Hire firms and building contractors need a self-propelled electric scissor lift for indoor fitting work: ducts, lighting, sprinklers and steelwork in halls and warehouses. Two people drive it from the platform over flat concrete, raise themselves with tools and material, and work all shift without exhaust or tyre marks. They must often reach past a wall, machine or conveyor at the front of the lift. At night it charges from a 230 V, 16 A socket.

Between jobs it passes through site doorways, stands in a 2.85 m long transport bay, and is lifted from the side by forklift, with forks up to 130 x 60 mm and up to 1.4 m apart. Drivers cross ramps and door sills with the platform down. With it up, a wheel that meets a floor opening must not tip the lift. Someone on the ground must be able to lower the platform when the power has failed.

About 1,000 are built a year. It is a mid-priced machine: cost matters, but hire use is rough and repairs must be quick. EN 280 applies.

| Need | Target or limit |
|---|---|
| Platform floor, raised | at least 12 m |
| Platform floor, lowered | at most 1.8 m |
| Load | at least 300 kg, 100 kg of it on the part that reaches forward |
| Floor reach beyond the front of the base | at least 0.75 m |
| Length and width for transport | at most 2.85 x 1.55 m |
| Mass | at most 3,500 kg (the firms' trailers) |
| Gap under the base, floor above 2.5 m | at most 25 mm |
| Ground clearance, platform down | at least 100 mm |
| Floor out of level, raised | 1 degree, with a 400 N side push |
| Guard rail and toe board | at least 1,100 and 100 mm high; 500 N sideways on the top rail |
| Full lifts per charge | at least 15 |

# The design

**What the brief loads**

I rate the platform at 350 kg, 120 kg of it on the forward part, so that a heavy toolbox is no overload. Two cases govern. At lift-off the arms lie almost flat, so a small weight makes large forces along them. At full height the lift is tall and narrow, and the side push and the slope matter.

**Six short levels, not five long ones**

The 2.85 m bay limits the arms. Mine are 2,380 mm between end pins and open to 65 degrees. Each level then gives 2,157 mm, and six give 12.94 m. The lowest pivot at 640 mm and the deck's 89 mm bring the floor to 13.67 m. Five levels would save weight, but the bay has room for arms only about 70 mm longer, and five at 2.45 m reach 11.8 m. Six it is.

Lowered, the arms are 120 mm deep with 20 mm pads between them, about 140 mm a level. The floor lies at 640 + 6 x 140.2 + 89 = 1,570 mm.

**Arms, pins and sliders**

The arms are 120 x 80 mm S355 hollow section. Levels one, two, three and five have 8 mm walls. Levels four and six carry no cylinder brackets and have 5 mm, which saves about 18 kg an arm, or nearly 150 kg in all.

The pins are 38 mm, of 42CrMo4, ground and hard-chromed. I estimate up to 180 kN on one at lift-off. Even if one bush took it all, the pressure is 180,000 / (38.1 x 60) = 79 MPa, within the 140 MPa or so that a PTFE-lined composite bush stands at this slow swing. Cross bolts lock the arm pins to the outer arms, and the pins at chassis and deck to their lugs, so they turn only in the bushes. The arms are pinned at the front of chassis and deck. At the rear, PA6 sliders run 1.37 m along steel channels.

**Two cylinders share the push**

Each cylinder spans two levels and grows from 1,800 to 3,117 mm between its pins. The bores are 100 and 90 mm. At an estimated 19.5 MPa the larger pushes 7,854 mm2 x 19.5 = 153 kN. One cylinder in the same place would need a 135 mm bore and would put 277 kN into one pair of frames, so I use two. Each has its own check, lowering and relief valves. One pull knob opens both lowering valves without current.

The rod sides are connected to the tank, so only the volume of the two 70 mm rods leaves it: 2 x 3,848 mm2 x 1,317 mm = 10.1 litres, from a tank that holds about 17.5.

**Close to the ground only when raised**

A fixed skirt 25 mm off the floor would catch on every ramp. I hang a bent 8 mm plate, 1,780 mm long, between the wheels on each side. As the stack rises, gas struts swing the plates down, and a link 5 degrees past dead centre locks each one. The falling stack presses two plungers and folds them again. A separate electric actuator would need its own supply and control; here the lift's own movement does the work, and a switch confirms it.

**Reaching forward**

A fixed deck with 0.75 m of overhang would make the lift about 3.5 m long. So a tray rolls out 900 mm on four 100 mm rollers. A sprung pedal locks it in, halfway and out.

**Chassis and doors**

The chassis is welded S355 plate: two 10 mm webs between a top and a belly plate, with hollow sills on top along both sides. Two 160 x 80 mm tubes cross it as fork pockets. Four steel slabs, 125 kg together, sit between the rear wheels and work against tipping forwards.

Four 32 kg batteries buried between the webs would be hard to reach. They stand on a tray that swings out with the left door; the tank, pump and valves swing out with the right.

The front wheels carry the drives and steer. One double-ended cylinder turns them 70 degrees on the inside of a bend and 52 on the outside.

**Making 1,000 a year**

- Plates and sheet are laser-cut, bent and MIG-welded in jigs, then powder-coated. This asks for few thicknesses, and for edges that a torch can reach.
- Arms are sawn and bored. Cross tubes and bosses pass through both walls, so the welds do not rest on one thin face.
- Pins, bosses and kingpins are turned.
- Rails are 32 mm square tube with one bend radius, bolted into sockets, so a bent rail is changed on site.
- The tank is rotomoulded HDPE with 25 mm edge radii.

I buy the cylinders, wheel drives, hubs, solid non-marking wheels, pump unit, batteries, charger, controls, latches, hinges and bushes. The pump motor gives 4.5 kW at its shaft. At about 80% efficiency it draws 4,500 / (0.8 x 24) = 234 A, under a 275 A fuse.

**Order of assembly**

Weld and coat the frames. Fit the chassis electrics, guards, steering and wheels, then the loaded doors. Pin up the stack level by level, with props and cylinders as their frames arrive. Bolt on counterweight and ladder. Run the deck onto its sliders and pin it, then add the extension, rails and gate. Connect, fill, bleed and load-test.

**Check against the brief**

The changes asked for below are not in the model that follows; all of them, and the buyer's answer on mass, bar its release.

- Floor raised: met, 13.67 m. Lowered: met, 1.57 m.
- Load: designed for 350 kg with 120 kg forward; the stresses in arms, pins and welds aren't shown and must be worked out, and the overload tested.
- Forward reach: met, 0.87 m past the steering bolts, and 0.79 m past a drive motor at full lock.
- Length and width: met, about 2.78 m with ladder and hose loops, and 1.39 m over the tyres.
- Mass: missed. It weighs about 3,900 kg, 400 kg over, and needs a heavier trailer. The strong stack, props, guards and counterweight are the price of the height. Will the buyer take heavier trailers? Arms 0.3 m shorter still reach 12 m but save only about 24 x 0.3 m x 20 kg/m = 144 kg, so the rest would have to come out of chassis and deck.
- Gap under the base when raised: met along both sides, 18 mm, with the guards locked from about 2.3 m floor height.
- Ground clearance lowered: missed. The folded guards leave about 71 mm, and the front wheel carriers 78. The guards and their lugs must tuck up to 100 mm on a reworked linkage, and the carriers and drive flanges must be cut flat underneath, at most 90 mm below the axle, which is 190 mm up. The drives' pull and the brakes' hold on ramps have still to be worked out.
- Slope: to be tested. With the centre of mass near 6.6 m and the tyres' middles 632 mm out, it tips at about 5.5 degrees; the 400 N push costs a little over one. A sensor stops it beyond 1.5.
- Rails: 1,106 mm above the floor that each stands on, but missed over the last 0.3 m of the roll-out tray. There its own rail slopes down, and the deck's rail is only 1,078 mm above the tray. The deck's side rails must rise by at least 22 mm. Toe boards: met, 145 mm at the gate and more elsewhere. For 500 N, one front-rail leg taking it all sees about 190 MPa; to be tested.
- Fork pockets: met, 150 x 70 mm inside, 1,365 mm apart.
- Lifts per charge: to be tested. A lift takes 18.7 litres at up to 19.5 MPa, 0.10 kWh. With half lost, 15 lifts use 3 of the batteries' 6.2 kWh. The test must include a shift's driving.
- Doorways: the width passes, but with rails and lamp up the lift stands about 2.9 m high, so the rails must be unbolted for lower ones. Nobody may then ride on it: the control box must work from the ground, on a longer lead and with an enable switch of its own, as the foot switch stays on the platform.
- Charging: the socket suffices, as the charger gives about 30 A x 29 V = 0.9 kW, against 230 V x 16 A = 3.7 kW. Overnight isn't shown: flat batteries need 260 / 30 = 8.7 hours plus the slow finish. That must be timed, and a larger charger fitted if it takes too long.
- Lowering without power, a wheel in a floor opening, and EN 280 as a whole: to be tested.
- Cost: not costed; parts and labour must be priced before release. Quick repair: common jobs to be timed.

Other weak spots remain. The top step of the ladder is 419 mm below the deck floor, against 280 mm between treads. A fifth tread, on taller stringers, must make every step above the lowest tread (3 x 280 + 419) / 5 = 252 mm. I estimate 1,400 kg on a front wheel at full height, and 2,100 kg on the permitted slope with a side push, so weak floors must be checked. The cylinders' own relief valves, at 20 MPa, are only 0.5 MPa above the need, so an overload could sink the platform; they must be set high enough to hold the test overload, and arms and cylinders checked at that setting with one lowering valve stuck shut. Stability is worked without wind, so full height is for indoors. The arms have no fence; the descent pauses for 3 s with horn and beacon before they close. The gap left at that pause, and lowering by the pull knob, which skips it, must be checked against EN 280.

design.py (build123d, millimetres) builds the pieces and their assembly, and ends with product, the parts list, where each made piece names the folder of its shop programs. Part 1 of 4:

FILE: design.py
"""Self-propelled electric scissor lift: 13.7 m floor height, 350 kg. The front is at -x."""
from math import asin, atan2, cos, degrees, dist, hypot, radians, sin, tan

from build123d import *

SIDES = (-1, 1)  # left, right
CUT = Mode.SUBTRACT
FOOT = (Align.CENTER, Align.CENTER, Align.MIN)

# Chassis
FRONT, REAR, HALF = -1310, 1266, 665
BOTTOM, UNDER, TOP = 120, 474, 480  # lower edge of the walls; underside and top of the top plate
PLATE, SKIRT, HEAVY = 10, 6, 20
FIT, PRESS = 0.3, 0.06  # play of a tube in the hole that it is welded into; oversize of a pressed bush or stud
SILL_W, SILL_H, SILL_Y, SILL_Z = 180, 100, 575, 530
WEB_Y, AXLE_Y = 325, 490
BULKHEAD_X, BAY_X = (-805, 735), -445
FORK_X, FORK_W, FORK_H = (-720, 645), 160, 80
TRACK_L, TRACK_H, TRACK_W, TRACK_T, TRACK_Y = 1566, 120, 60, 8, 614
BUMPER_T = 10
SILL_SCREWS, DOOR_SCREWS, DOOR_BUMPER_Z = [-1270 + 495 * i for i in range(6)], (-355, 140, 635), 148
BEACON, TILT_SENSOR, GROMMET, HORN = (-875, -590), (-390, -545), (-865, -170), (-815, -60)
COVER_X, COVER_Z = -760, 550
UNIT_PITCH = 50  # two screws under each bought unit
SENSOR_PITCH = 110
PANEL = {"stop": (535, 375), "alarm": (605, 375), "lower": (330, 405)}  # y, z on the rear plate
INLET, OUTLET = (-330, 405), (840, 425)  # mains for the charger, on the rear plate, and for the platform, on the rear skirts
INLET_HOLE, INLET_PITCH = 50, 76  # cut-out and screws of a flanged CEE 7 inlet
HATCH_X, HATCH_L, HATCH_W, DRAINS = -50, 900, 360, [(-700, 0), (650, 0)]  # to the cables and hoses between the webs
HATCH_SCREWS = [(HATCH_X + i * (HATCH_L / 2 - 30), j * (HATCH_W / 2 + 15)) for i in (-1, 0, 1) for j in SIDES]
WEIGHTS, WEIGHT, WEIGHT_PITCH = [1234 - 52 * i for i in range(4)], (50, 400, 200), 240
LADDER_Y, LADDER_X, TREAD_X, TREADS = 214, 1425, 1385, [275 + 280 * i for i in range(4)]
LADDER_BOLTS = [(y, z) for y in (-150, 150) for z in (375, 440)]

# Wheels and steering
WHEEL_X, WHEEL_R, TYRE_W, RIM_R, HUB_Y, DISC = 1110, 190, 125, 150, 555, 100
WHEEL_BOLTS = [(95 * sin(radians(72 * i)), 95 * cos(radians(72 * i))) for i in range(5)]
DRIVE_BOLTS = [(90 * cos(radians(60 * i)), 90 * sin(radians(60 * i))) for i in range(6)]
HUB_BOLTS = [(60 * i, 45 * j) for i in SIDES for j in SIDES]
KINGPIN_Y, CARRIER_Z, BOSS_Z, BOSS_L, KINGPIN_L = 605, 402, 418, 193, 200
KINGPIN_D, JOURNAL_D, KINGPIN_BOSS_D, KINGPIN_SEAT, WASHER_BORE = 60, 59.92, 80, 65, 60.5  # the journal is ground, left bare, and greased between its bushes
NIPPLE_Z, KINGPIN_BEVEL = 464, 16
STEER_ARM, RAM_X, RAM_EYE, STEER = (-140, 40), -1235, 320, 126  # locks of 70 degrees inside and 52 outside
RAM_BOLTS = [(100 * i, CARRIER_Z + 22 * j) for i in SIDES for j in SIDES]
STEER_RUN = (-WHEEL_X + STEER_ARM[0] - RAM_X, KINGPIN_Y + STEER_ARM[1] - RAM_EYE)
EYE, SHORT_GRIP, LONG_GRIP, PLAY = 16, 21.6, 42, 0.3  # the 16 mm link pins; a shim under each ring is chosen to suit the plates
RING_GROOVE, RING_SLOT, PIN_TIP = 15.2, 1.1, 4  # groove for a DIN 471 ring

# Doors and what they carry
DOOR_T, DOOR_X, TRAY_END, TRAY_Z = 4, (-380, 725), 560, 134
DOOR_HINGE, DOOR_EARS, DOOR_SWING = (-405, 655), (190, 350), 95
LATCH_X, LATCH_Z, DOOR_LATCH_H, GATE_LATCH_H, THROW = 722, 274, 200, 90, 22
ISOLATOR, ISOLATOR_PITCH, INDICATOR, INDICATOR_D = (350, 276), 150, (490, 215), 66
GROUND, GROUND_WINDOW, GROUND_SCREWS = (400, 290), (164, 134), [(91 * i, 60 * j) for i in SIDES for j in SIDES]  # ground control in the right door
BATTERIES = [(-280 + 182 * i, -470) for i in range(4)]
LEFT_UNITS = {"Charger": (460, -385), "Contactor": (430, -490), "Fuse": (490, -575)}
RIGHT_UNITS = {"Pump unit": (170, 430), "Valve block": (490, 430), "Controller": (150, 600)}
CASES = {  # length, width, height, terminals or ports
    "Charger": (170, 80, 220, [(x, 0) for x in range(-60, 61, 40)]), "Contactor": (80, 60, 90, [(-20, 10), (20, 10), (-12, -15), (12, -15)]), "Fuse": (100, 40, 40, [(x, 0) for x in range(-36, 37, 24)]),
    "Valve block": (110, 130, 120, [(x, y) for x in (-30, 30) for y in (-36, -12, 12, 36)]), "Controller": (240, 90, 160, [(x, 0) for x in range(-100, 101, 40)])}
POLES, POLE_H, MOTOR_POSTS, MOTOR_POST_H, CABLE_SLOT, BULKHEAD_SLOT = (-95, 95), 270, (-100, -60), 200, (-330, 425), 330
SLOT, SWITCH_SLOT = (160, 60), (660, 280)
EARTH = {"chassis": (-200, 420), "deck": (380, 40), "extension": (505, 90)}  # y, z on rear bulkhead, deck front and pedal cheek
TANK, TANK_L, TANK_W, TANK_H, TANK_WALL, STRAP_HOLE = (-190, 499), 280, 312, 230, 5, 166
STRAP_SIDE, STRAP_TOP, STRAP_PAD = 4, 7, 10  # room between tank and strap; the foam that takes it up
FILLER, SUCTION = (0, 75), (0, -75)

GUARD_Y, GUARD_Z, GUARD_L, GUARD_LEAN, GUARD_OUT, GUARD_T = 615, 109, 1780, 22, 28, 8
GUARD_R, GUARD_KNEE, GUARD_LEG, GUARD_TUBE, TUBE_DROP = 18, 54, 52, 30, 21
FORKS, FORK_OFF = (BULKHEAD_X[0], BAY_X), 15.3  # each fork floats 5 either way on its lug; the rear ear alone locates the guard
ROCKER, HUB_L, NOSE_R, ROCKER_SWING = (361, 320), 21, 15, 77.1
CRANK, GUARD_CRANK, STRUT_ARM, FLAG = (90, -50), (45, 272), (45, 232), (85, 275)  # length and angle; the crank rests 5 degrees past dead centre
LINK_TOP, LINK_FOOT, STRUT_FOOT, GUARD_SWITCH = ((y + r * cos(radians(a)), z + r * sin(radians(a))) for (y, z), (r, a) in (
    (ROCKER, CRANK), ((GUARD_Y, GUARD_Z), GUARD_CRANK), (ROCKER, STRUT_ARM), (ROCKER, FLAG)))  # the switch sees the flag only while the guard is down
STRUT_HEAD, STRUT_BOSS_L = (588, 285), 12
LINK_L, STRUT_L = dist(LINK_TOP, LINK_FOOT), dist(STRUT_FOOT, STRUT_HEAD)
EAR_X, ROCKER_X = BULKHEAD_X[1] + PLATE + PLAY, BULKHEAD_X[1] + PLATE + HUB_L
LINK_X, STRUT_X = (EAR_X + ROCKER_X) / 2, ROCKER_X + PLATE / 2 + STRUT_BOSS_L
PLUNGER_X, PLUNGER_Y, PLUNGER_D, PLUNGER_Z, PLUNGER_STROKE = ROCKER_X + 25, 290, 28, (385, 598), 100
GUIDE_Z, GUIDE_L = 400, 95

# Scissor stack
# The arms have no fence: before they close, the controller halts the descent for 3 s with horn and beacon
LEVELS, ARM, ARM_END, ARM_W, ARM_H, ARM_WALL = 6, 2380, 55, 80, 120, 5
PIVOT_X, PIVOT_Z, INNER_Y, OUTER_Y = -1180, 640, 265, 370
HEAVY_WALL, HEAVY_LEVELS, LIGHT_LEVELS = 8, (0, 1, 2, 4), (3, 5)  # the pins of these levels carry up to 180 kN at lift-off
TILT, RAISED, PAD = 13.8, 65, 20  # the arms' slope as drawn and at full height; thickness of the pads
STOWED = degrees(asin(2 * (ARM_H + PAD) / ARM)) / 2
RISE, SPAN = ARM * sin(radians(TILT)), ARM * cos(radians(TILT))
STATIONS, PADS, CLIP_HOLES = (-ARM / 2, 0, ARM / 2), (-1130, 1130), (-900, -600, -300, 300, 600, 900)
TIES = (-1100, -780, -450, -120, 120, 450, 780, 1100)  # push-in cable ties on the inner arms
PIN, PIN_D, BOSS_D, BUSH_D, BUSH_L, RING_T = 38.1, 38, 60, 42, 60, 8  # 1.5 inch bushes; the pin is ground 0.1 under, then hard-chromed
RING_D, RING_BEVEL = 98, 5  # the bevel takes the weld between a ring and its boss
CROSS_Y, FOOT_Y, STUB_Y, AXLE_HALF = 318, 418, 170, 593
STUB_NECK, SLIDER_R, SLIDER_BORE, SLIDER_BEVEL = STUB_Y - 2.5, 12, (BOSS_D + 0.6, 40), 8  # the bevels clear the track's root radii
SLIDER_SHIM = 2  # chosen to suit the width between the welded tracks
SLIDER_H, SLIDER_OFF = TRACK_H - 2 * TRACK_T - 3, 1.2  # the bore lies off the middle, so that all the play is on the unloaded side
BOSS_Y, BOLT_Y, COLLAR_L, COLLAR_HOLE, LUG_Y, LUG_T = (321, 445), 428, 64, 19, 485, 25
BASE_PIN, ROD_PIN, BRACKET_Y, BRACKET_T, RAM_PIN_Y = (890, -160), (-805, 210), 160, 10, 214
SHELF_L, SHELF_W, SHELF_Z, GUSSET_OFF = 900, INNER_Y - ARM_W / 2 - BRACKET_Y - BRACKET_T, 39, 90  # the shelves meet the arms at their corners, where the wall is stiff
BRACKET_EDGE, BRACKET_END = ARM_H / 2 - 2 * HEAVY_WALL, ARM / 2 + 50
PROP_LEVEL, PROP_L, PROP_W, PROP_JAW, PROP_BOLT, PROP_LIFT = 2, 700, 64, 50, -35, 45  # the props hang from this level's front tube and stand on the one below
PROP_Y, STOW_X, STOW_D, STOW_OUT, TIE_X = BRACKET_Y - RING_T - HEAVY / 2 - 0.5, -600, 12, 54, -1080
BRACKETS = [(0, BASE_PIN, 690), (2, BASE_PIN, 690), (2, ROD_PIN, -690), (4, ROD_PIN, -690)]  # level, pin, middle of the shelves
THROUGH = [(k, i) for k in range(LEVELS) for i in range(3) if (k, i) not in ((0, 0), (5, 2), (1, 1), (3, 1))]  # the cylinders cross levels 2 and 4
BOSSED = [(k, i) for k in range(LEVELS) for i in range(3) if (k, i) not in ((0, 2), (5, 0))]
PINNED = [(k, i) for k, i in BOSSED if (k, i) not in ((1, 1), (3, 1))]
GUIDE_X, TROUGH_L, TROUGH_W = 690, 880, 13
# Stowed, doors open, it tips at 29 degrees, and at full height at 5.5: above 2 m the chassis's tilt sensor stops it beyond 1.5
ANGLE_SENSOR = 600, -60  # on the lowest left bracket: it gives the height, and ends the rise
CABLE_GUIDES = {0: -GUIDE_X, 1: -GUIDE_X, 3: GUIDE_X, 4: GUIDE_X, 5: GUIDE_X}
BARREL_L, BORES, ROD_D, PISTON_AT = 1720, (100, 90), 70, 100  # lower and upper; with the rated load at full height and greased tracks they need 195 bar

# Platform; heights count from the floor that a piece stands on
# One set of rails, for one platform width; they unbolt from their sockets for transport instead of folding
# Both floors are coated with grit against slipping
DECK_Z = PIVOT_Z + LEVELS * RISE
DECK_L, DECK_Y, FLOOR_T, HEADROOM, APRON = 1310, 618, 4, 85, 40
FLOOR = DECK_Z + HEADROOM + FLOOR_T
DECK_BOLTS, COVER_SCREWS = [(1278, y) for y in (-430, 0, 430)], (-40, 40)
SHEET, TOE_H = 3, 170
RAIL, RAIL_R, RAIL_H, MID_H, SOCKET, SOCKET_GRIP, SOCKET_BOLT = 32, 100, 1090, 600, 40, 150, 70
TALL, MEDIUM, SHORT = 490, 400, 290  # sockets
POST_X, POST_Y, END_Y, GATE_POST_Y, GATE_Y, TWIN_POSTS = 1290, 598, 548, 300, 260, (300, 360)
GATE_GAP, GATE_BAR_Z, HINGE_Z, HINGE_BOLTS, HINGE_AXIS = 15, 575, (540, 900), (-45, 45), (POST_X - 28, 280)
EXT_X, EXT_Y, EXT_FLOOR, EXT_TOP, TRAVEL = (-2200, -670), 535, 28, 178, 900
EXT_POST_X, EXT_POST_Y, FRONT_Y, EXT_SLOPE, EXT_LIFT = (-2180, -690), 512, 462, 320, 5
ROLLER_D, ROLLER_W, ROLLER_BORE, FRONT_ROLLER, REAR_ROLLER = 100, 40, 23, (-1140, 88), (-790, 50)
AXLE_D, CHEEK_Y, TRACK_GAP = 19.9, EXT_Y + 4, 2.5  # the front rollers' axles are ground under, then hard-chromed
BEAM_W, BEAM_H, BEAM_END = 40, 30, -620
GLIDE_X, GLIDE_Z, GLIDE_L = (-1245, -645), 150, DECK_Y - EXT_Y - BEAM_W - 1.5  # side guides, on the toe boards and on the beams
FRONT_SCREWS = [(42 * i, 42 * j) for i in SIDES for j in SIDES]
ROLLER_PLATE, OVERRUN = 8, 2  # the rollers' stops lie just beyond the travel, and the pedal's end slots reach on to them
REAR_SCREWS = [(58 * i, z) for i in SIDES for z in (0, 65)]
PEDAL_X, PEDAL_PIVOT, PEDAL_SWING, SPRING_Y, SPRING_SEAT = -920, (490, 200), 10, 410, 180
FEELERS, FEELER_OFF, FEELER_D, FEELER_L, FEELER_TOP, GUIDE_D = (1075, -2125), 130, 20, 830, 470, 34
FLOOR_HOLE = FEELERS[0], POST_Y - FEELER_OFF - 36  # for the rear feelers' cables
CRADLE_X, CRADLE_W, CRADLE_H, CRADLE_BOLTS = -1955, 196, 290, (-90, 20)
CLIP_Z, ANCHOR = (880, 830), 125  # clips that tie the corner posts of deck and extension; reach of the lanyard anchors
LAMP_Y, OUTLET_BOX, FOOT_SWITCH, MANUAL = 277, (-1115, 350), (-1900, 380), (-175, 790)
MANUAL_SCREWS = [(90 * i, 75 * j) for i in SIDES for j in SIDES]

PEDAL_COIL, PLUNGER_COIL = (20, 16), (36, 30)  # outside and inside of the coil springs
HEX = {6: (10, 4, 5.2, 7), 8: (13, 5.3, 6.8, 9.2), 10: (16, 6.4, 8.4, 11.4), 12: (18, 7.5, 10.8, 14.4), 14: (21, 8.8, 0, 0), 16: (24, 10, 14.8, 0)}  # across flats, head, nut, lock nut


# Features that many pieces share
def rect(x0, y0, x1, y1, r=0, mode=Mode.ADD):
    with Locations(((x0 + x1) / 2, (y0 + y1) / 2)):
        RectangleRounded(abs(x1 - x0), abs(y1 - y0), r, mode=mode) if r else Rectangle(abs(x1 - x0), abs(y1 - y0), mode=mode)


def outline(*corners, mode=Mode.ADD):
    """A polygon; a third number rounds that corner."""
    face = Face(Wire.make_polygon([c[:2] for c in corners]))
    for x, y, r in (c for c in corners if len(c) > 2):
        face = face.fillet_2d(r, [face.vertices().sort_by_distance((x, y, 0))[0]])
    add(face if face.normal_at().Z > 0 else -face, mode=mode)


def holes(d, places):
    with Locations(*places):
        Circle(d / 2, mode=CUT)


def slots(length, width, places, angle=0):
    with Locations(*places):
        SlotOverall(length, width, rotation=angle, mode=CUT)


def bar(a, b, width):
    """A round-ended bar between two points."""
    SlotCenterPoint(((a[0] + b[0]) / 2, (a[1] + b[1]) / 2), b, width)


def polar(r, angle):
    return r * cos(radians(angle)), r * sin(radians(angle))


def strip(t, r, *corners):
    """The section of a bent sheet about its middle line; r is the inside radius."""
    middle = Wire.make_polygon(corners, close=False)
    middle = middle.fillet_2d(r + t / 2, [middle.vertices().sort_by_distance((*c, 0))[0] for c in corners[1:-1]])
    trace(middle.edges(), line_width=t)


def hollow(w, h, wall):
    RectangleRounded(w, h, 2 * wall)
    RectangleRounded(w - 2 * wall, h - 2 * wall, wall, mode=CUT)


def rod(axis, d, length, *places, mode=Mode.ADD):
    """Cylinders along "x", "y" or "z" with their middles at the places."""
    with Locations(*places or [(0, 0, 0)]):
        Cylinder(d / 2, length, rotation={"x": (0, 90, 0), "y": (90, 0, 0), "z": (0, 0, 0)}[axis], mode=mode)


def drill(axis, d, length, *places):
    rod(axis, d, length, *places, mode=CUT)


def block(x0, x1, y0, y1, z0, z1, mode=Mode.ADD):
    with Locations(((x0 + x1) / 2, (y0 + y1) / 2, (z0 + z1) / 2)):
        Box(abs(x1 - x0), abs(y1 - y0), abs(z1 - z0), mode=mode)


def turned(*profile):
    """A piece of revolution about z, from (radius, z) corners."""
    with BuildPart() as p:
        with BuildSketch(Plane.XZ):
            outline(*profile)
        revolve(axis=Axis.Z)
    return p.part


def ring(d, bore, length):
    return turned((bore / 2, 0), (d / 2, 0), (d / 2, length), (bore / 2, length))


def box_tube(plane, w, h, wall, start, end):
    with BuildPart() as p:
        with BuildSketch(plane.offset(start)):
            hollow(w, h, wall)
        extrude(amount=end - start)
    return p.part


def blank(x0, x1, y0, y1, z0, z1):
    with BuildPart() as p:
        block(x0, x1, y0, y1, z0, z1)
    return p.part


def pair(pitch, x=0, y=0):
    return [(x - pitch / 2, y), (x + pitch / 2, y)]


def latch_screws(h):
    return [(x, j * (h / 2 - 12)) for x in (-115, -45) for j in SIDES]


# Chassis weldment: MIG fillet welds, powder-coated afterwards
def make_top_plate():
    with BuildPart() as p:
        with BuildSketch(Plane.XY.offset(UNDER)):
            rect(FRONT, -HALF, REAR, HALF)
            holes(KINGPIN_BOSS_D + FIT, [(-WHEEL_X, s * KINGPIN_Y) for s in SIDES])
            holes(45 + FIT, [(PLUNGER_X, s * PLUNGER_Y) for s in SIDES])
            holes(100, [GROMMET])
            rect(HATCH_X - HATCH_L / 2, -HATCH_W / 2, HATCH_X + HATCH_L / 2, HATCH_W / 2, 40, CUT)
            holes(6, HATCH_SCREWS)
        extrude(amount=TOP - UNDER)
    return p.part


def make_hatch_cover():
    with BuildPart() as p:
        with BuildSketch(Plane.XY.offset(TOP)):
            rect(HATCH_X - HATCH_L / 2 - 15, -HATCH_W / 2 - 30, HATCH_X + HATCH_L / 2 + 15, HATCH_W / 2 + 30, 20)
            holes(6.6, HATCH_SCREWS)
        extrude(amount=SHEET)
    return p.part


def make_sill():
    with BuildPart() as p:
        add(box_tube(Plane.YZ, SILL_W, SILL_H, 6, FRONT, REAR))
        drill("z", KINGPIN_BOSS_D + FIT, SILL_H, (-WHEEL_X, SILL_Y - KINGPIN_Y))
        drill("y", 6, 20, *[(x, -SILL_W / 2) for x in SILL_SCREWS])
        drill("z", 6, 20, *[(x, y + SILL_Y, SILL_H / 2) for at in (BEACON, TILT_SENSOR) for x, y in pair(SENSOR_PITCH, *at)])
    return p.part


def make_track():
    with BuildPart() as p:
        with BuildSketch(Plane.YZ):
            rect(-TRACK_H / 2, 0, TRACK_H / 2, TRACK_W)
            rect(TRACK_T - TRACK_H / 2, TRACK_T, TRACK_H / 2 - TRACK_T, TRACK_W, mode=CUT)
        extrude(amount=-TRACK_L)
    return p.part


def make_fork_tube():
    return box_tube(Plane.XZ, FORK_W, FORK_H, 5, -HALF, HALF)


def make_web():
    with BuildPart() as p:
        with BuildSketch(Plane.XZ):
            rect(BULKHEAD_X[0] + PLATE / 2, BOTTOM, BULKHEAD_X[1] - PLATE / 2, UNDER)
            rect(FORK_X[0] - FORK_W, UNDER - FORK_H, FORK_X[0] + FORK_W / 2, UNDER, mode=CUT)
            rect(FORK_X[1] - FORK_W / 2, UNDER - FORK_H, FORK_X[1] + FORK_W, UNDER, mode=CUT)
            slots(*SLOT, [CABLE_SLOT])  # cables and hoses
            slots(*SLOT, [SWITCH_SLOT], 90)
        extrude(amount=PLATE / 2, both=True)
    return p.part


def guard_lug(s):
    rect(s * (GUARD_Y - 19), GUARD_Z - 18, s * (GUARD_Y + 17), BOTTOM + 30, 17)
    holes(EYE, [(s * GUARD_Y, GUARD_Z)])


def make_bulkhead(rear):
    half = HALF if rear else HALF - SKIRT
    with BuildPart() as p:
        with BuildSketch(Plane.YZ):
            rect(-half, BOTTOM, half, UNDER)
            for s in SIDES:
                guard_lug(s)
                if rear:
                    rect(s * 630, LATCH_Z - 18, s * 655, LATCH_Z + 18, 1, CUT)  # catch of the door
                    rect(s * 556, BOTTOM - 20, s * 590, BOTTOM + 16, 10, CUT)  # room for the link's pin
            if rear:
                for d, (y, z) in ((EYE, ROCKER), (12.5, GUARD_SWITCH)):
                    holes(d, pair(2 * y, 0, z))
                holes(6, [EARTH["chassis"]])
            slots(*SLOT, [(0, BULKHEAD_SLOT)])
        extrude(amount=PLATE / 2, both=True)
    return p.part


def make_bay_wall():
    with BuildPart() as p:
        with BuildSketch(Plane.YZ):
            rect(WEB_Y + PLATE / 2, BOTTOM + 5, HALF - SKIRT, UNDER)
            guard_lug(1)
        extrude(amount=PLATE / 2, both=True)
    return p.part


def make_axle_plate():
    with BuildPart() as p:
        with BuildSketch(Plane.XZ):
            rect(880, BOTTOM, REAR - SKIRT, UNDER)
            holes(13.5, [(WHEEL_X + x, WHEEL_R + z) for x, z in HUB_BOLTS])
        extrude(amount=HEAVY / 2, both=True)
    return p.part


def make_belly_plate():  # also ballast
    with BuildPart() as p:
        with BuildSketch(Plane.XY.offset(BOTTOM)):
            rect(BULKHEAD_X[0] - PLATE / 2, -WEB_Y - PLATE / 2, REAR, WEB_Y + PLATE / 2)
            rect(BULKHEAD_X[1] - PLATE / 2, -AXLE_Y - HEAVY / 2, REAR, AXLE_Y + HEAVY / 2)
            holes(13.5, [(PLUNGER_X, s * PLUNGER_Y) for s in SIDES])
            holes(13.5, [(x, s * WEIGHT_PITCH / 2) for x in WEIGHTS for s in SIDES])
            holes(20, DRAINS)
        extrude(amount=-PLATE)
    return p.part


def make_counterweight():
    with BuildPart() as p:
        Box(*WEIGHT, align=FOOT)
        drill("z", 12, 56, *[(0, s * WEIGHT_PITCH / 2) for s in SIDES])
    return p.part

def make_front_plate():
    with BuildPart() as p:
        with BuildSketch(Plane.YZ.offset(FRONT)):
            half = [(HALF, SILL_Z + SILL_H / 2, 10), (HALF, 440), (HALF - 30, 415), (260, 415), (200, 350)]
            outline(*half, *[(-c[0], *c[1:]) for c in half[::-1]])
            holes(15.5, RAM_BOLTS)
        extrude(amount=-PLATE)
    return p.part


def make_rear_plate():
    with BuildPart() as p:
        with BuildSketch(Plane.YZ.offset(REAR)):
            half = [(HALF, UNDER), (HALF, 345), (500, 345), (500, BOTTOM), (440, BOTTOM), (440, 345)]
            outline(*half, *[(-y, z) for y, z in half[::-1]])
            slots(95, 44, [(s * 595, 432) for s in SIDES])  # tie-down eyes
            holes(13.5, LADDER_BOLTS)
            holes(22.3, PANEL.values())
            holes(INLET_HOLE, [INLET])
            holes(6, pair(INLET_PITCH, *INLET))
        extrude(amount=-SKIRT)
    return p.part


def make_front_skirt():
    with BuildPart() as p:
        with BuildSketch(Plane.XZ):
            outline((-890, BOTTOM), (-430, BOTTOM), (-430, UNDER), (-1050, UNDER), (-1050, 440), (-890, 440, 140))
            rect(FORK_X[0] - FORK_W / 2, UNDER - FORK_H, FORK_X[0] + FORK_W / 2, UNDER, mode=CUT)
        extrude(amount=SKIRT / 2, both=True)
    return p.part


def make_rear_skirt():
    with BuildPart() as p:
        with BuildSketch(Plane.XZ):
            outline((BULKHEAD_X[1] + PLATE / 2, BOTTOM), (WHEEL_X, BOTTOM), (WHEEL_X, 345), (REAR - SKIRT, 345), (REAR - SKIRT, UNDER), (BULKHEAD_X[1] + PLATE / 2, UNDER))
            holes(2 * WHEEL_R + 50, [(WHEEL_X, WHEEL_R)])
            slots(70, 44, [(1210, 432)])
            holes(INLET_HOLE, [OUTLET])
            holes(6, pair(INLET_PITCH, *OUTLET))
        extrude(amount=SKIRT / 2, both=True)
    return p.part


def make_front_cover():
    with BuildPart() as p:
        with BuildSketch(Plane.XZ):
            strip(DOOR_T, 5, (FRONT, COVER_Z - DOOR_T / 2), (COVER_X, COVER_Z - DOOR_T / 2), (COVER_X, TOP))
        extrude(amount=LUG_Y - LUG_T - 15, both=True)
        drill("z", 80, 10, (*GROMMET, COVER_Z))
        drill("z", 9, 10, (*HORN, COVER_Z))
    return p.part


def make_chassis_lug():
    with BuildPart() as p:
        with BuildSketch(Plane.XZ):
            outline((-52, TOP - PIVOT_Z), (52, TOP - PIVOT_Z), (52, 52, 25), (-52, 52, 25))
            holes(BOSS_D + FIT, [(0, 0)])
        extrude(amount=LUG_T / 2, both=True)
    return p.part


def make_door_lug():
    with BuildPart() as p:
        with BuildSketch():
            outline((BAY_X + PLATE / 2 - DOOR_HINGE[0], -60), (20, -20, 12), (20, 20, 18), (-22, 20, 10), (-22, 0), (BAY_X + PLATE / 2 - DOOR_HINGE[0], 0))
            holes(EYE, [(0, 0)])
        extrude(amount=PLATE / 2, both=True)
    return p.part


def make_kingpin_boss():
    with BuildPart() as p:
        add(ring(KINGPIN_BOSS_D, KINGPIN_SEAT, BOSS_L))
        drill("y", 6, 30, (0, KINGPIN_BOSS_D / 2, NIPPLE_Z - BOSS_Z))
    return p.part


def make_plunger_guide():
    return ring(45, PLUNGER_D, GUIDE_L)


def make_pivot_hub():
    return ring(36, EYE, HUB_L - PLAY)


def make_strut_boss():
    return ring(30, 6, STRUT_BOSS_L)


def make_strut_post():
    length = STRUT_X - BULKHEAD_X[1] - PLATE / 2
    with BuildPart() as p:
        Cylinder(15, length, align=FOOT)
        drill("z", 6, 32, (0, 0, length))
    return p.part


def make_bumper(start, end, screws):
    with BuildPart() as p:
        block(start, end, -BUMPER_T / 2, BUMPER_T / 2, -20, 20)
        drill("y", 9, BUMPER_T, *[(x, 0) for x in screws])
    return p.part


def make_sill_bumper():
    return make_bumper(SILL_SCREWS[0] - 25, SILL_SCREWS[-1] + 25, SILL_SCREWS)


def make_door_bumper():
    return make_bumper(DOOR_SCREWS[0] - 20, DOOR_SCREWS[-1] + 20, DOOR_SCREWS)


# Ladder
def make_stringer():
    with BuildPart() as p:
        with BuildSketch(Plane.XZ):
            outline((REAR, 110), (1340, 110, 20), (LADDER_X, 200, 20), (LADDER_X, 1152, 15), (1315, 1182, 15), (1315, UNDER, 8), (REAR, UNDER))
            slots(105, 48, [(1368, z + 135) for z in TREADS[:3]], 90)
        extrude(amount=SKIRT / 2, both=True)
    return p.part


def make_tread():
    with BuildPart() as p:
        with BuildSketch(Plane.XZ):
            strip(SHEET, 4, (-33, 36), (-33, 0), (33, 0), (33, 36))
        extrude(amount=LADDER_Y, both=True)
        with Locations((0, 0, 36)), GridLocations(0, 28, 1, 15):
            Box(80, 14, 16, mode=CUT)  # teeth against slipping
        with GridLocations(0, 56, 1, 7):
            Cylinder(12, SHEET, mode=CUT)
    return p.part


def make_ladder_plate():
    with BuildPart() as p:
        with BuildSketch(Plane.YZ.offset(REAR)):
            rect(-LADDER_Y, 350, LADDER_Y, 465)
            holes(13.5, LADDER_BOLTS)
        extrude(amount=SKIRT)
    return p.part


# Steering: one through-rod cylinder swivels both wheel carriers
def make_carrier_plate():
    with BuildPart() as p:
        with BuildSketch():
            outline((105, -80, 10), (105, 10, 20), (60, 52, 20), (-60, 52), (-168, 70, 25), (-168, 10, 25), (-105, -80, 10))
            holes(KINGPIN_D + 0.2, [(0, 0)])
            holes(EYE, [STEER_ARM])
        extrude(amount=HEAVY / 2, both=True)
    return p.part


def make_carrier_leg():
    with BuildPart() as p:
        with BuildSketch(Plane.XZ):
            Circle(112)
            rect(-98, 0, 98, CARRIER_Z - HEAVY / 2 - WHEEL_R)
            holes(141, [(0, 0)])
            holes(11, DRIVE_BOLTS)
        extrude(amount=HEAVY / 2, both=True)
    return p.part


def make_kingpin():
    r = JOURNAL_D / 2  # the large chamfer is filled with weld, flush with the plate
    with BuildPart() as p:
        add(turned((0, -HEAVY), (r - KINGPIN_BEVEL, -HEAVY), (r, KINGPIN_BEVEL - HEAVY), (r, KINGPIN_L - 2), (r - 2, KINGPIN_L), (0, KINGPIN_L)))
        drill("z", 12, 50, (0, 0, KINGPIN_L))
    return p.part


def make_kingpin_cap():
    return ring(KINGPIN_BOSS_D, 13.5, PLATE)


def make_thrust_washer():
    return ring(KINGPIN_BOSS_D, WASHER_BORE, BOSS_Z - CARRIER_Z - HEAVY / 2)


def make_link(length, width, t, eye):
    with BuildPart() as p:
        with BuildSketch():
            SlotCenterPoint((length / 2, 0), (length, 0), width)
            holes(eye, [(0, 0), (length, 0)])
        extrude(amount=t / 2, both=True)
    return p.part


def make_steering_link():
    return make_link(hypot(*STEER_RUN), 36, HEAVY, 18)


def make_link_pin(grip):
    r, groove, tip = EYE / 2 - 0.05, RING_GROOVE / 2, -grip - PIN_TIP
    return turned((0, 4), (10.5, 4), (11, 3.5), (11, 0), (r, 0), (r, -grip), (groove, -grip), (groove, -grip - RING_SLOT), (r, -grip - RING_SLOT), (r, tip + 0.5), (r - 0.5, tip), (0, tip))


def make_short_pin():
    return make_link_pin(SHORT_GRIP)


def make_long_pin():
    return make_link_pin(LONG_GRIP)


# Doors: the left one swings out with the batteries, the right one with the hydraulics
def make_door_skin(s):
    with BuildPart() as p:
        with BuildSketch(Plane.XZ):
            notch = FORK_X[1] - FORK_W / 2 - 5, UNDER - FORK_H - 5
            outline((DOOR_X[0], BOTTOM + 4), (DOOR_X[1], BOTTOM + 4), (DOOR_X[1], notch[1]), (*notch, 5), (notch[0], UNDER - 4), (DOOR_X[0], UNDER - 4))
            rect(LATCH_X - 110, LATCH_Z - 76, LATCH_X - 20, LATCH_Z + 76, 6, CUT)
            holes(6.6, [(LATCH_X + x, LATCH_Z + z) for x, z in latch_screws(DOOR_LATCH_H)])
            holes(6.6, [(x, DOOR_BUMPER_Z) for x in DOOR_SCREWS])
            if s < 0:
                holes(128, [ISOLATOR])
                holes(6.6, pair(ISOLATOR_PITCH, *ISOLATOR))
                holes(INDICATOR_D, [INDICATOR])
                for x in (420, 478):
                    rect(x, 335, x + 48, 395, 5, CUT)  # windows to the charger's lamps
            else:
                with Locations(GROUND):
                    RectangleRounded(*GROUND_WINDOW, 6, mode=CUT)
                holes(6.6, [(GROUND[0] + x, GROUND[1] + z) for x, z in GROUND_SCREWS])
        extrude(amount=DOOR_T / 2, both=True)
    return p.part


def make_door_tray(s):
    t, inner = DOOR_T, s * (WEB_Y + PLATE / 2)
    units = (RIGHT_UNITS if s > 0 else LEFT_UNITS).values()
    with BuildPart() as p:
        with BuildSketch(Plane.XZ.offset(-inner)):
            strip(t, 5, (DOOR_X[0] + t / 2, 380), (DOOR_X[0] + t / 2, TRAY_Z - t / 2), (TRAY_END, TRAY_Z - t / 2), (TRAY_END, 380))
        extrude(amount=inner - s * (HALF - t))
        drill("z", 9, 2 * t, *[(x, y, TRAY_Z) for at in units for x, y in pair(UNIT_PITCH, *at)])
        if s > 0:
            drill("z", 9, 2 * t, *[(x, y, TRAY_Z) for x, y in pair(2 * STRAP_HOLE, *TANK)])
    return p.part


def make_tray_rim():
    return blank(DOOR_X[0] + 10, TRAY_END - 10, -DOOR_T / 2, DOOR_T / 2, TRAY_Z, TRAY_Z + 100)


def make_tray_tube():  # keeps the battery tray from twisting
    return box_tube(Plane.YZ, 40, 40, 3, DOOR_X[0] + DOOR_T, TRAY_END - DOOR_T / 2)


def make_battery_stop():
    return blank(0, DOOR_T, -125, 125, 0, 100)


def make_door_ear():
    reach = DOOR_X[0] - DOOR_HINGE[0]
    with BuildPart() as p:
        with BuildSketch():
            Circle(24)
            outline((0, 24), (reach, 24), (reach, -70), (12, -70), (0, -24))
            holes(EYE, [(0, 0)])
        extrude(amount=PLATE / 2, both=True)
    return p.part


def make_tank(wall=TANK_WALL):
    with BuildPart() as p:
        Box(TANK_L, TANK_W, TANK_H, align=FOOT)
        fillet(p.edges(), 25)
        if wall:
            offset(amount=-wall, mode=CUT)
            drill("z", 40, 4 * wall, (*FILLER, TANK_H), (*SUCTION, TANK_H))
    return p.part


def make_tank_strap():
    x, z = TANK_L / 2 + STRAP_SIDE + 1, TANK_H + STRAP_TOP + 1
    with BuildPart() as p:
        with BuildSketch(Plane.XZ):
            strip(2, 2, (-STRAP_HOLE - 14, 1), (-x, 1), (-x, z), (x, z), (x, 1), (STRAP_HOLE + 14, 1))
        extrude(amount=20, both=True)
        drill("z", 9, 6, *pair(2 * STRAP_HOLE))
    return p.part


# Pothole guards: the falling stack presses the plungers, whose rockers and links fold the guards;
# gas struts swing the rockers back until each link lies past dead centre and locks its guard down
def guard_line(y):
    """Top, knee and tip of a guard's section, for the layer that lies y outside the hinge."""
    shift = (GUARD_OUT - GUARD_T / 2 - y) * tan(radians(GUARD_LEAN))
    leg = polar(GUARD_LEG - shift, 270 - 2 * GUARD_LEAN)
    return (y, 0), (y, shift - GUARD_KNEE), (y + leg[0], shift - GUARD_KNEE + leg[1])


def make_guard():
    with BuildPart() as p:
        with BuildSketch(Plane.YZ):
            strip(GUARD_T, GUARD_R, *guard_line(GUARD_OUT - GUARD_T / 2))
        extrude(amount=GUARD_L / 2, both=True)
    return p.part


def make_guard_tube():  # keeps the guard from twisting
    return box_tube(Plane.YZ, GUARD_TUBE, GUARD_TUBE, 3, -GUARD_L / 2, BULKHEAD_X[1] - PLATE)


def make_guard_ear():
    (top, knee, tip), eye = guard_line(GUARD_OUT - GUARD_T), polar(GUARD_CRANK[0], GUARD_CRANK[1] - GUARD_LEAN)
    with BuildPart() as p:
        with BuildSketch(Plane.YZ):
            outline((top[0], 20, 19), (*knee, GUARD_R + 2), tip, (-40, -52, 20), (-16, 20, 19))
            holes(EYE, [(0, 0), eye])
        extrude(amount=PLATE / 2, both=True)
    return p.part


def make_fork_ear():
    y = GUARD_OUT - GUARD_T
    with BuildPart() as p:
        with BuildSketch(Plane.YZ):
            outline((y, -TUBE_DROP), (y, y, 19), (-y, y, 19), (-y, -TUBE_DROP, 12))
            holes(EYE, [(0, 0)])
        extrude(amount=PLATE / 2, both=True)
    return p.part


def make_guard_link():
    return make_link(LINK_L, 30, PLATE, EYE)


def make_rocker():
    nose = PLUNGER_Y + 8 - ROCKER[0], PLUNGER_Z[0] - NOSE_R - ROCKER[1]  # the plunger stands on this
    elbow = nose[0], 0
    with BuildPart() as p:
        with BuildSketch(Plane.YZ):
            Circle(30)
            for end, width in ((polar(*CRANK), 36), (polar(*STRUT_ARM), 34), (polar(*FLAG), 24), (elbow, 2 * NOSE_R)):
                bar((0, 0), end, width)
            bar(elbow, nose, 2 * NOSE_R)
            holes(EYE, [(0, 0), polar(*CRANK)])
        extrude(amount=PLATE / 2, both=True)
    return p.part


def make_plunger():
    r, (low, high) = PLUNGER_D / 2 - 0.1, PLUNGER_Z
    return turned((0, low - 10), (r - 1, low - 10), (r, low - 9), (r, low), (34, low), (35, low + 1), (35, GUIDE_Z), (r, GUIDE_Z), (r, high - 3), (r - 3, high), (0, high))


def make_plunger_spring():
    return ring(*PLUNGER_COIL, PLUNGER_Z[0] - BOTTOM)


def make_spring_guide():
    with BuildPart() as p:
        Cylinder(PLUNGER_D / 2, 150, align=FOOT)
        drill("z", 12, 50)
    return p.part


def make_striker():
    with BuildPart() as p:
        with BuildSketch(Plane.YZ):
            strip(6, 10, (3, -190), (3, -250), (145, -250))
        extrude(amount=60, both=True)
    return p.part


# Scissor stack: pins are locked to the outer arms by cross bolts, and turn in the bushes of the inner frames
def make_arm(outer, wall):
    with BuildPart() as p:
        add(box_tube(Plane.YZ, ARM_W, ARM_H, wall, -ARM / 2 - ARM_END, ARM / 2 + ARM_END))
        drill("y", BOSS_D + FIT, ARM_W, *[(x, 0) for x in STATIONS])
        drill("z", 5, 20, *[(x, 0, ARM_H / 2) for x in PADS])
        if outer:
            drill("y", 25, 20, *[(x, -ARM_W / 2) for x in CLIP_HOLES])
        else:
            drill("y", 6.5, 20, *[(x, ARM_W / 2) for x in TIES])
    return p.part


def make_pivot_tube(length):
    """A tube with a seat for a bush in each end."""
    seat, r = BUSH_L + 2, BUSH_D / 2
    return turned((r, 0), (BOSS_D / 2, 0), (BOSS_D / 2, length), (r, length), (r, length - seat), (20, length - seat - 0.6), (20, seat + 0.6), (r, seat))


def make_cross_tube():
    return make_pivot_tube(2 * CROSS_Y)


def make_foot_tube():
    return make_pivot_tube(2 * FOOT_Y)


def make_stub_tube():
    return ring(BOSS_D, BUSH_D, CROSS_Y - STUB_Y)


def make_slider_axle():
    return ring(BOSS_D, 40, 2 * AXLE_HALF)


def make_boss(length, hole):
    with BuildPart() as p:
        add(ring(BOSS_D, PIN, length))
        drill("x", 10.5, BOSS_D, (0, 0, hole))
    return p.part


def make_arm_boss():
    return make_boss(BOSS_Y[1] - BOSS_Y[0], BOLT_Y - BOSS_Y[0])


def make_pin_collar():
    return make_boss(COLLAR_L, COLLAR_L - COLLAR_HOLE)


def make_boss_ring():
    r = (BOSS_D + FIT) / 2
    return turned((r, 0), (RING_D / 2, 0), (RING_D / 2, RING_T), (r + RING_BEVEL, RING_T), (r, RING_T - RING_BEVEL))


def make_pin(half, bolts):
    with BuildPart() as p:
        Cylinder(PIN_D / 2, 2 * half)
        chamfer(p.edges().filter_by(GeomType.CIRCLE), 2)
        drill("x", 10.5, PIN, *[(0, 0, z) for z in bolts])
    return p.part


def make_arm_pin():
    return make_pin(BOSS_Y[1], (-BOLT_Y, BOLT_Y))


def make_foot_pin():
    return make_pin(LUG_Y, [s * (LUG_Y - COLLAR_L + COLLAR_HOLE) for s in SIDES])


def make_cylinder_pin():
    return make_pin(RAM_PIN_Y, [s * (RAM_PIN_Y - COLLAR_HOLE) for s in SIDES])


def make_stub_pin():
    r, neck, end = PIN_D / 2, STUB_NECK, BOSS_Y[1]
    with BuildPart() as p:
        add(turned((0, neck - 6), (24, neck - 6), (24, neck), (r, neck), (r, end - 2), (r - 2, end), (0, end)))
        drill("x", 10.5, PIN, (0, 0, BOLT_Y))
    return p.part


def make_bracket(eyes, corners, d, places):
    """It is welded on the cross tubes that pass through it."""
    with BuildPart() as p:
        with BuildSketch(Plane.XZ):
            outline(*corners)
            holes(BOSS_D + FIT, eyes)
            holes(d, places)
        extrude(amount=BRACKET_T / 2, both=True)
    return p.part


def make_base_bracket():
    z, x = BRACKET_EDGE, BRACKET_END
    corners = (230, z), (230, -z), (330, -z), (700, -225, 60), (950, -225, 60), (1180, -z - 6), (x, -z - 6, 20), (x, z, 20)
    return make_bracket([BASE_PIN, (STATIONS[2], 0)], corners, 6, pair(SENSOR_PITCH, *ANGLE_SENSOR))


def make_rod_bracket():
    z, x = BRACKET_EDGE, BRACKET_END
    notch = (-1000, -z, 60), (-900, 0, 60), (-760, 0, 60), (-650, -z, 60)  # stowed, the lower bracket stands in the upper one
    corners = (-x, -z, 20), *notch, (50, -z, 20), (50, z, 20), (0, z), (-780, 265, 50), (-850, 265, 50), (-1150, z), (-x, z, 20)
    return make_bracket([ROD_PIN, (STATIONS[0], 0), (STATIONS[1], 0)], corners, STOW_D + 0.5, [(STOW_X, 0)])


def make_bracket_shelf():
    return blank(-SHELF_L / 2, SHELF_L / 2, -SHELF_W / 2, SHELF_W / 2, -SKIRT / 2, SKIRT / 2)


def make_bracket_tie():  # also the stop of the stowed props
    return box_tube(Plane.XZ, 40, 40, 3, -BRACKET_Y, BRACKET_Y)


def make_prop():  # a bolt closes its jaw round the tube; its long prong finds the lower tube
    w, z, r = PROP_W / 2, PROP_JAW, BOSS_D / 2 + 0.5
    with BuildPart() as p:
        with BuildSketch(Plane.XZ):
            half = [(-50, z, 5), (30, z), (80, w), (PROP_L - 80, w), (PROP_L - 30, z)]
            outline(*half, (PROP_L + PROP_LIFT + 20, z, 10), (PROP_L + PROP_LIFT + 20, 0), (PROP_L + 5, 0), (PROP_L + 5, -z, 10), *[(c[0], -c[1], *c[2:]) for c in half[::-1]])
            slots(200 + 2 * r, 2 * r, [(-100, 0), (PROP_L + 100, 0)])
            holes(STOW_D + 0.5, [(STOW_X - STATIONS[0], 0)])
        extrude(amount=HEAVY / 2, both=True)
        drill("z", 9, 2 * z, (PROP_BOLT, 0))
    return p.part


def make_gusset():
    with BuildPart() as p:
        with BuildSketch(Plane.YZ):
            outline((0, 0), (SHELF_W - 5, 0), (SHELF_W - 5, 18), (8, 108), (0, 108))
        extrude(amount=PLATE / 2, both=True)
    return p.part


def make_doubler():
    with BuildPart() as p:
        with BuildSketch():
            outline((-620, -6), (-520, -24), (520, -24), (620, -6), (620, 6), (520, 24), (-520, 24), (-620, 6))
        extrude(amount=6)
    return p.part

def make_cable_guide():
    y = 1 - TROUGH_W
    with BuildPart() as p:
        with BuildSketch(Plane.YZ):
            strip(2, 2, (0, -41), (y, -41), (y, -2))
        extrude(amount=TROUGH_L / 2, both=True)
        with BuildSketch(Plane.XZ):
            with Locations(*[(x, -19) for x in range(-330, 331, 220)]):
                SlotOverall(22, 8, rotation=90)  # for cable ties
        extrude(amount=TROUGH_W, mode=CUT)
    return p.part


def make_slider():
    with BuildPart() as p:
        with BuildSketch(Location((0, -SLIDER_OFF))):
            RectangleRounded(130, SLIDER_H, SLIDER_R)
        extrude(amount=-50)
        chamfer(p.edges().group_by(Axis.Z)[0], SLIDER_BEVEL)
        drill("z", SLIDER_BORE[0], 2 * SLIDER_BORE[1])
    return p.part


# Main deck
def make_floor():
    y, z = DECK_Y - FLOOR_T / 2, HEADROOM + FLOOR_T / 2
    with BuildPart() as p:
        with BuildSketch(Plane.YZ):
            strip(FLOOR_T, 6, (-y, -APRON), (-y, z), (y, z), (y, -APRON))
        extrude(amount=DECK_L, both=True)
        drill("y", 42, 2 * DECK_Y, (PIVOT_X, 0))
        drill("y", 6.6, 2 * DECK_Y, *[(PIVOT_X + x, 0) for x in COVER_SCREWS])
        drill("z", 9, 20, *[(*at, z) for at in DECK_BOLTS])
        drill("z", 12, 20, *[(FLOOR_HOLE[0], s * FLOOR_HOLE[1], z) for s in SIDES])
        with BuildSketch(Plane.XZ), Locations((-1095, 15)):
            SlotOverall(70, 24, rotation=90)
        extrude(amount=DECK_Y, both=True, mode=CUT)
    return p.part


def make_deck_front():
    with BuildPart() as p:
        with BuildSketch(Plane.YZ.offset(-DECK_L)):
            y, top = DECK_Y + SHEET, HEADROOM + FLOOR_T
            half = [(y, -APRON), (y, top + 130), (EXT_Y + 5, top + 130, 15), (EXT_Y + 5, top)]  # the horns brace the front sockets
            outline(*half, *[(-c[0], *c[1:]) for c in half[::-1]])
            holes(6, [EARTH["deck"]])
        extrude(amount=-SKIRT)
    return p.part


def make_deck_rear():
    with BuildPart() as p:
        with BuildSketch(Plane.XZ):
            strip(4, 5, (1258, HEADROOM - 2), (DECK_L - 4, HEADROOM - 2), (DECK_L - 4, -TRACK_H / 2))
        extrude(amount=TRACK_Y - 7, both=True)
        drill("z", 9, 20, *[(*at, HEADROOM) for at in DECK_BOLTS])
    return p.part


def make_deck_strip():
    return blank(DECK_L - 12, DECK_L - 6, TRACK_W + 3 - TRACK_Y, TRACK_Y - TRACK_W - 3, -93, -30)


def make_bearer():
    return box_tube(Plane.YZ, 50, 50, 3, -DECK_L, 1255)


def make_deck_lug():
    with BuildPart() as p:
        with BuildSketch(Plane.XZ):
            x = -DECK_L - PIVOT_X
            outline((x, HEADROOM), (x, -APRON), (0, -56, 40), (55, -45, 30), (110, HEADROOM))
            holes(BOSS_D + FIT, [(0, 0)])
        extrude(amount=LUG_T / 2, both=True)
    return p.part


def make_pin_cover():
    with BuildPart() as p:
        with BuildSketch(Plane.XZ):
            rect(-58, -38, 58, 58, 5)
            holes(6.6, [(x, 0) for x in COVER_SCREWS])
            holes(10, [(0, 0)])
        extrude(amount=SHEET / 2, both=True)
    return p.part


def make_toe_board(s):
    y, z = s * (DECK_Y + SHEET / 2), TOE_H - SHEET / 2
    with BuildPart() as p:
        with BuildSketch(Plane.YZ):
            strip(SHEET, 4, (y, -25), (y, z), (s * (POST_Y - 18), z))
        extrude(amount=DECK_L, both=True)
        for e in SIDES:
            block(e * (POST_X - SOCKET / 2), e * DECK_L, 0, 2 * y, TOE_H - 14, TOE_H, CUT)  # room for the sockets
        x, h = FRONT_ROLLER
        drill("y", 20.5, 10, (x, y, h))
        drill("y", 6.6, 10, *[(x + u, y, h + v) for u, v in FRONT_SCREWS])
        drill("y", ROLLER_D + 4, 10, (REAR_ROLLER[0], y, REAR_ROLLER[1]))  # the rear roller goes in here
        drill("y", 9, 10, (GLIDE_X[0], y, GLIDE_Z))
        if s > 0:
            for start, end in ((-OVERRUN - 1, 0), (TRAVEL / 2, TRAVEL / 2), (TRAVEL, TRAVEL + OVERRUN + 1)):
                block(PEDAL_X + start - 5.4, PEDAL_X + end + 5.4, POST_Y - 10, POST_Y + 10, z - 5, z + 5, CUT)  # the pedal's nose drops in
    return p.part


def make_roller_track():
    return blank(-1000, 300, -39, 39, 0, 6)


def make_roller_stop():  # it also ties the track to the floor
    return blank(-HEAVY / 2, HEAVY / 2, -32, 32, 0, ROLLER_D + TRACK_GAP)


def make_roller():
    r, bore = ROLLER_D / 2, ROLLER_BORE / 2
    return turned((bore, 0), (r - 2, 0), (r, 2), (r, ROLLER_W - 2), (r - 2, ROLLER_W), (bore, ROLLER_W))


def make_roller_axle():
    with BuildPart() as p:
        Cylinder(AXLE_D / 2, DECK_Y + SHEET - CHEEK_Y, align=FOOT)
        drill("z", 8, 40)
    return p.part


def make_roller_cheek():  # carries the axle's inner end
    h = FRONT_ROLLER[1]
    with BuildPart() as p:
        with BuildSketch(Plane.XZ):
            outline((-32, 0), (32, 0), (20, h + 22, 18), (-20, h + 22, 18))
            holes(AXLE_D + FIT, [(0, h)])
        extrude(amount=SKIRT / 2, both=True)
    return p.part


def make_glide():
    with BuildPart() as p:
        Cylinder(10, GLIDE_L, align=FOOT)
        drill("z", 8, 48)
    return p.part


def make_roller_plate(bore, screws, low, high):
    with BuildPart() as p:
        with BuildSketch(Plane.XZ):
            rect(screws[0][0] - 15, low, screws[-1][0] + 15, high, 8)
            holes(bore, [(0, 0)])
            holes(6.6, screws)
        extrude(amount=ROLLER_PLATE / 2, both=True)
    return p.part


def make_front_roller_plate():
    return make_roller_plate(9, FRONT_SCREWS, -57, 57)


def make_rear_roller_plate():
    return make_roller_plate(16, REAR_SCREWS, -17, 130)


def make_socket(height):
    with BuildPart() as p:
        add(box_tube(Plane.XY, SOCKET, SOCKET, 3.5, 0, height))
        drill("x", 9, SOCKET, (0, 0, height - SOCKET_BOLT))
    return p.part


def make_rear_toe_plate():  # it ties the three sockets of a corner together
    return blank(-SHEET / 2, SHEET / 2, GATE_POST_Y - SOCKET / 2, DECK_Y + SHEET, -SHEET, 150)


def make_socket_foot():
    return blank(-SOCKET / 2, SOCKET / 2, FRONT_Y - 35, EXT_Y - 7, 0, EXT_LIFT)


# Rails: the corners of each bent tube, as (along, up)
LEG, EXT_LEG = TALL - SOCKET_GRIP, EXT_LIFT + SHORT - SOCKET_GRIP
SIDE_RAIL = [(-POST_X, LEG), (-POST_X, RAIL_H), (POST_X, RAIL_H), (POST_X, LEG)]
END_RAIL = [(END_Y, LEG), (END_Y, RAIL_H), (GATE_POST_Y - RAIL / 2, RAIL_H)]
GATE_HOOP = [(-GATE_Y, GATE_GAP), (-GATE_Y, RAIL_H), (GATE_Y, RAIL_H), (GATE_Y, GATE_GAP)]
GATE_ARCH = [(RAIL - GATE_Y, GATE_BAR_Z + 50), (RAIL - GATE_Y, 900), (GATE_Y - RAIL, 900), (GATE_Y - RAIL, GATE_BAR_Z + 50)]
EXT_RAIL = [(EXT_POST_X[0], EXT_LEG), (EXT_POST_X[0], RAIL_H), (EXT_POST_X[1] - EXT_SLOPE, RAIL_H), (EXT_POST_X[1], RAIL_H - EXT_SLOPE), (EXT_POST_X[1], EXT_LEG)]
FRONT_RAIL = [(-FRONT_Y, EXT_LEG), (-FRONT_Y, RAIL_H), (FRONT_Y, RAIL_H), (FRONT_Y, EXT_LEG)]


def bent_rail(plane, corners):
    with BuildPart() as p:
        with BuildLine(plane):
            FilletPolyline(*corners, radius=RAIL_R)
        with BuildSketch(Plane(plane.from_local_coords(corners[0]), x_dir=plane.x_dir, z_dir=(0, 0, 1))):
            hollow(RAIL, RAIL, 2)
        sweep()
    return p.part


def sleeve_holes(axis, d, *places):
    """The wider holes in one wall of a tube: the bolt clamps a sleeve of that diameter against the other."""
    drill(axis, d + 0.2, 8, *places)


def bolt_height(leg):
    return leg + SOCKET_GRIP - SOCKET_BOLT


def make_side_rail():
    with BuildPart() as p:
        add(bent_rail(Plane.XZ, SIDE_RAIL))
        drill("x", 9, RAIL, *[(e * POST_X, 0, bolt_height(LEG)) for e in SIDES])
    return p.part


def make_end_rail():
    with BuildPart() as p:
        add(bent_rail(Plane.YZ, END_RAIL))
        drill("x", 9, RAIL, (0, END_Y, bolt_height(LEG)))
    return p.part


def make_extension_rail():
    with BuildPart() as p:
        add(bent_rail(Plane.XZ, EXT_RAIL))
        drill("x", 9, RAIL, *[(x, 0, bolt_height(EXT_LEG)) for x in EXT_POST_X])
        drill("y", 9, RAIL, *[(CRADLE_X + x, 0, RAIL_H) for x in CRADLE_BOLTS])
        sleeve_holes("y", 12, *[(CRADLE_X + x, -RAIL / 2, RAIL_H) for x in CRADLE_BOLTS])
    return p.part


def make_front_rail():
    with BuildPart() as p:
        add(bent_rail(Plane.YZ, FRONT_RAIL))
        drill("x", 9, RAIL, *[(0, s * FRONT_Y, bolt_height(EXT_LEG)) for s in SIDES])
        drill("z", 9, RAIL, (0, LAMP_Y, RAIL_H))
        sleeve_holes("z", 12, (0, LAMP_Y, RAIL_H + RAIL / 2))
    return p.part


def make_gate_hoop():
    with BuildPart() as p:
        add(bent_rail(Plane.YZ, GATE_HOOP))
        drill("x", 6.6, RAIL, *[(0, GATE_Y, z + d) for z in HINGE_Z for d in HINGE_BOLTS])
        sleeve_holes("x", 10, *[(-RAIL / 2, GATE_Y, z + d) for z in HINGE_Z for d in HINGE_BOLTS])
    return p.part


def make_gate_arch():
    return bent_rail(Plane.YZ, GATE_ARCH)


def make_gate_post(hinged):
    with BuildPart() as p:
        add(box_tube(Plane.XY, RAIL, RAIL, 2, MEDIUM - SOCKET_GRIP, RAIL_H - RAIL / 2))
        drill("x", 9, RAIL, (0, 0, MEDIUM - SOCKET_BOLT))
        if hinged:
            drill("x", 6.6, RAIL, *[(0, 0, z + d) for z in HINGE_Z for d in HINGE_BOLTS])
            sleeve_holes("x", 10, *[(-RAIL / 2, 0, z + d) for z in HINGE_Z for d in HINGE_BOLTS])
    return p.part


def rail_bar(plane, start, end):
    """A straight tube between the middles of two others."""
    return box_tube(plane, RAIL, RAIL, 2, start + RAIL / 2, end - RAIL / 2)


def make_side_mid_rail():
    return rail_bar(Plane.YZ, -POST_X, POST_X)


def make_end_mid_rail():
    return rail_bar(Plane.ZX, GATE_POST_Y, END_Y)


def make_extension_mid_rail():
    return rail_bar(Plane.YZ, *EXT_POST_X)


def make_front_mid_rail():
    return rail_bar(Plane.ZX, -FRONT_Y, FRONT_Y)


def make_upper_post():
    return rail_bar(Plane.XY, MID_H, RAIL_H)


def make_lower_post():
    return rail_bar(Plane.XY, -10, MID_H)
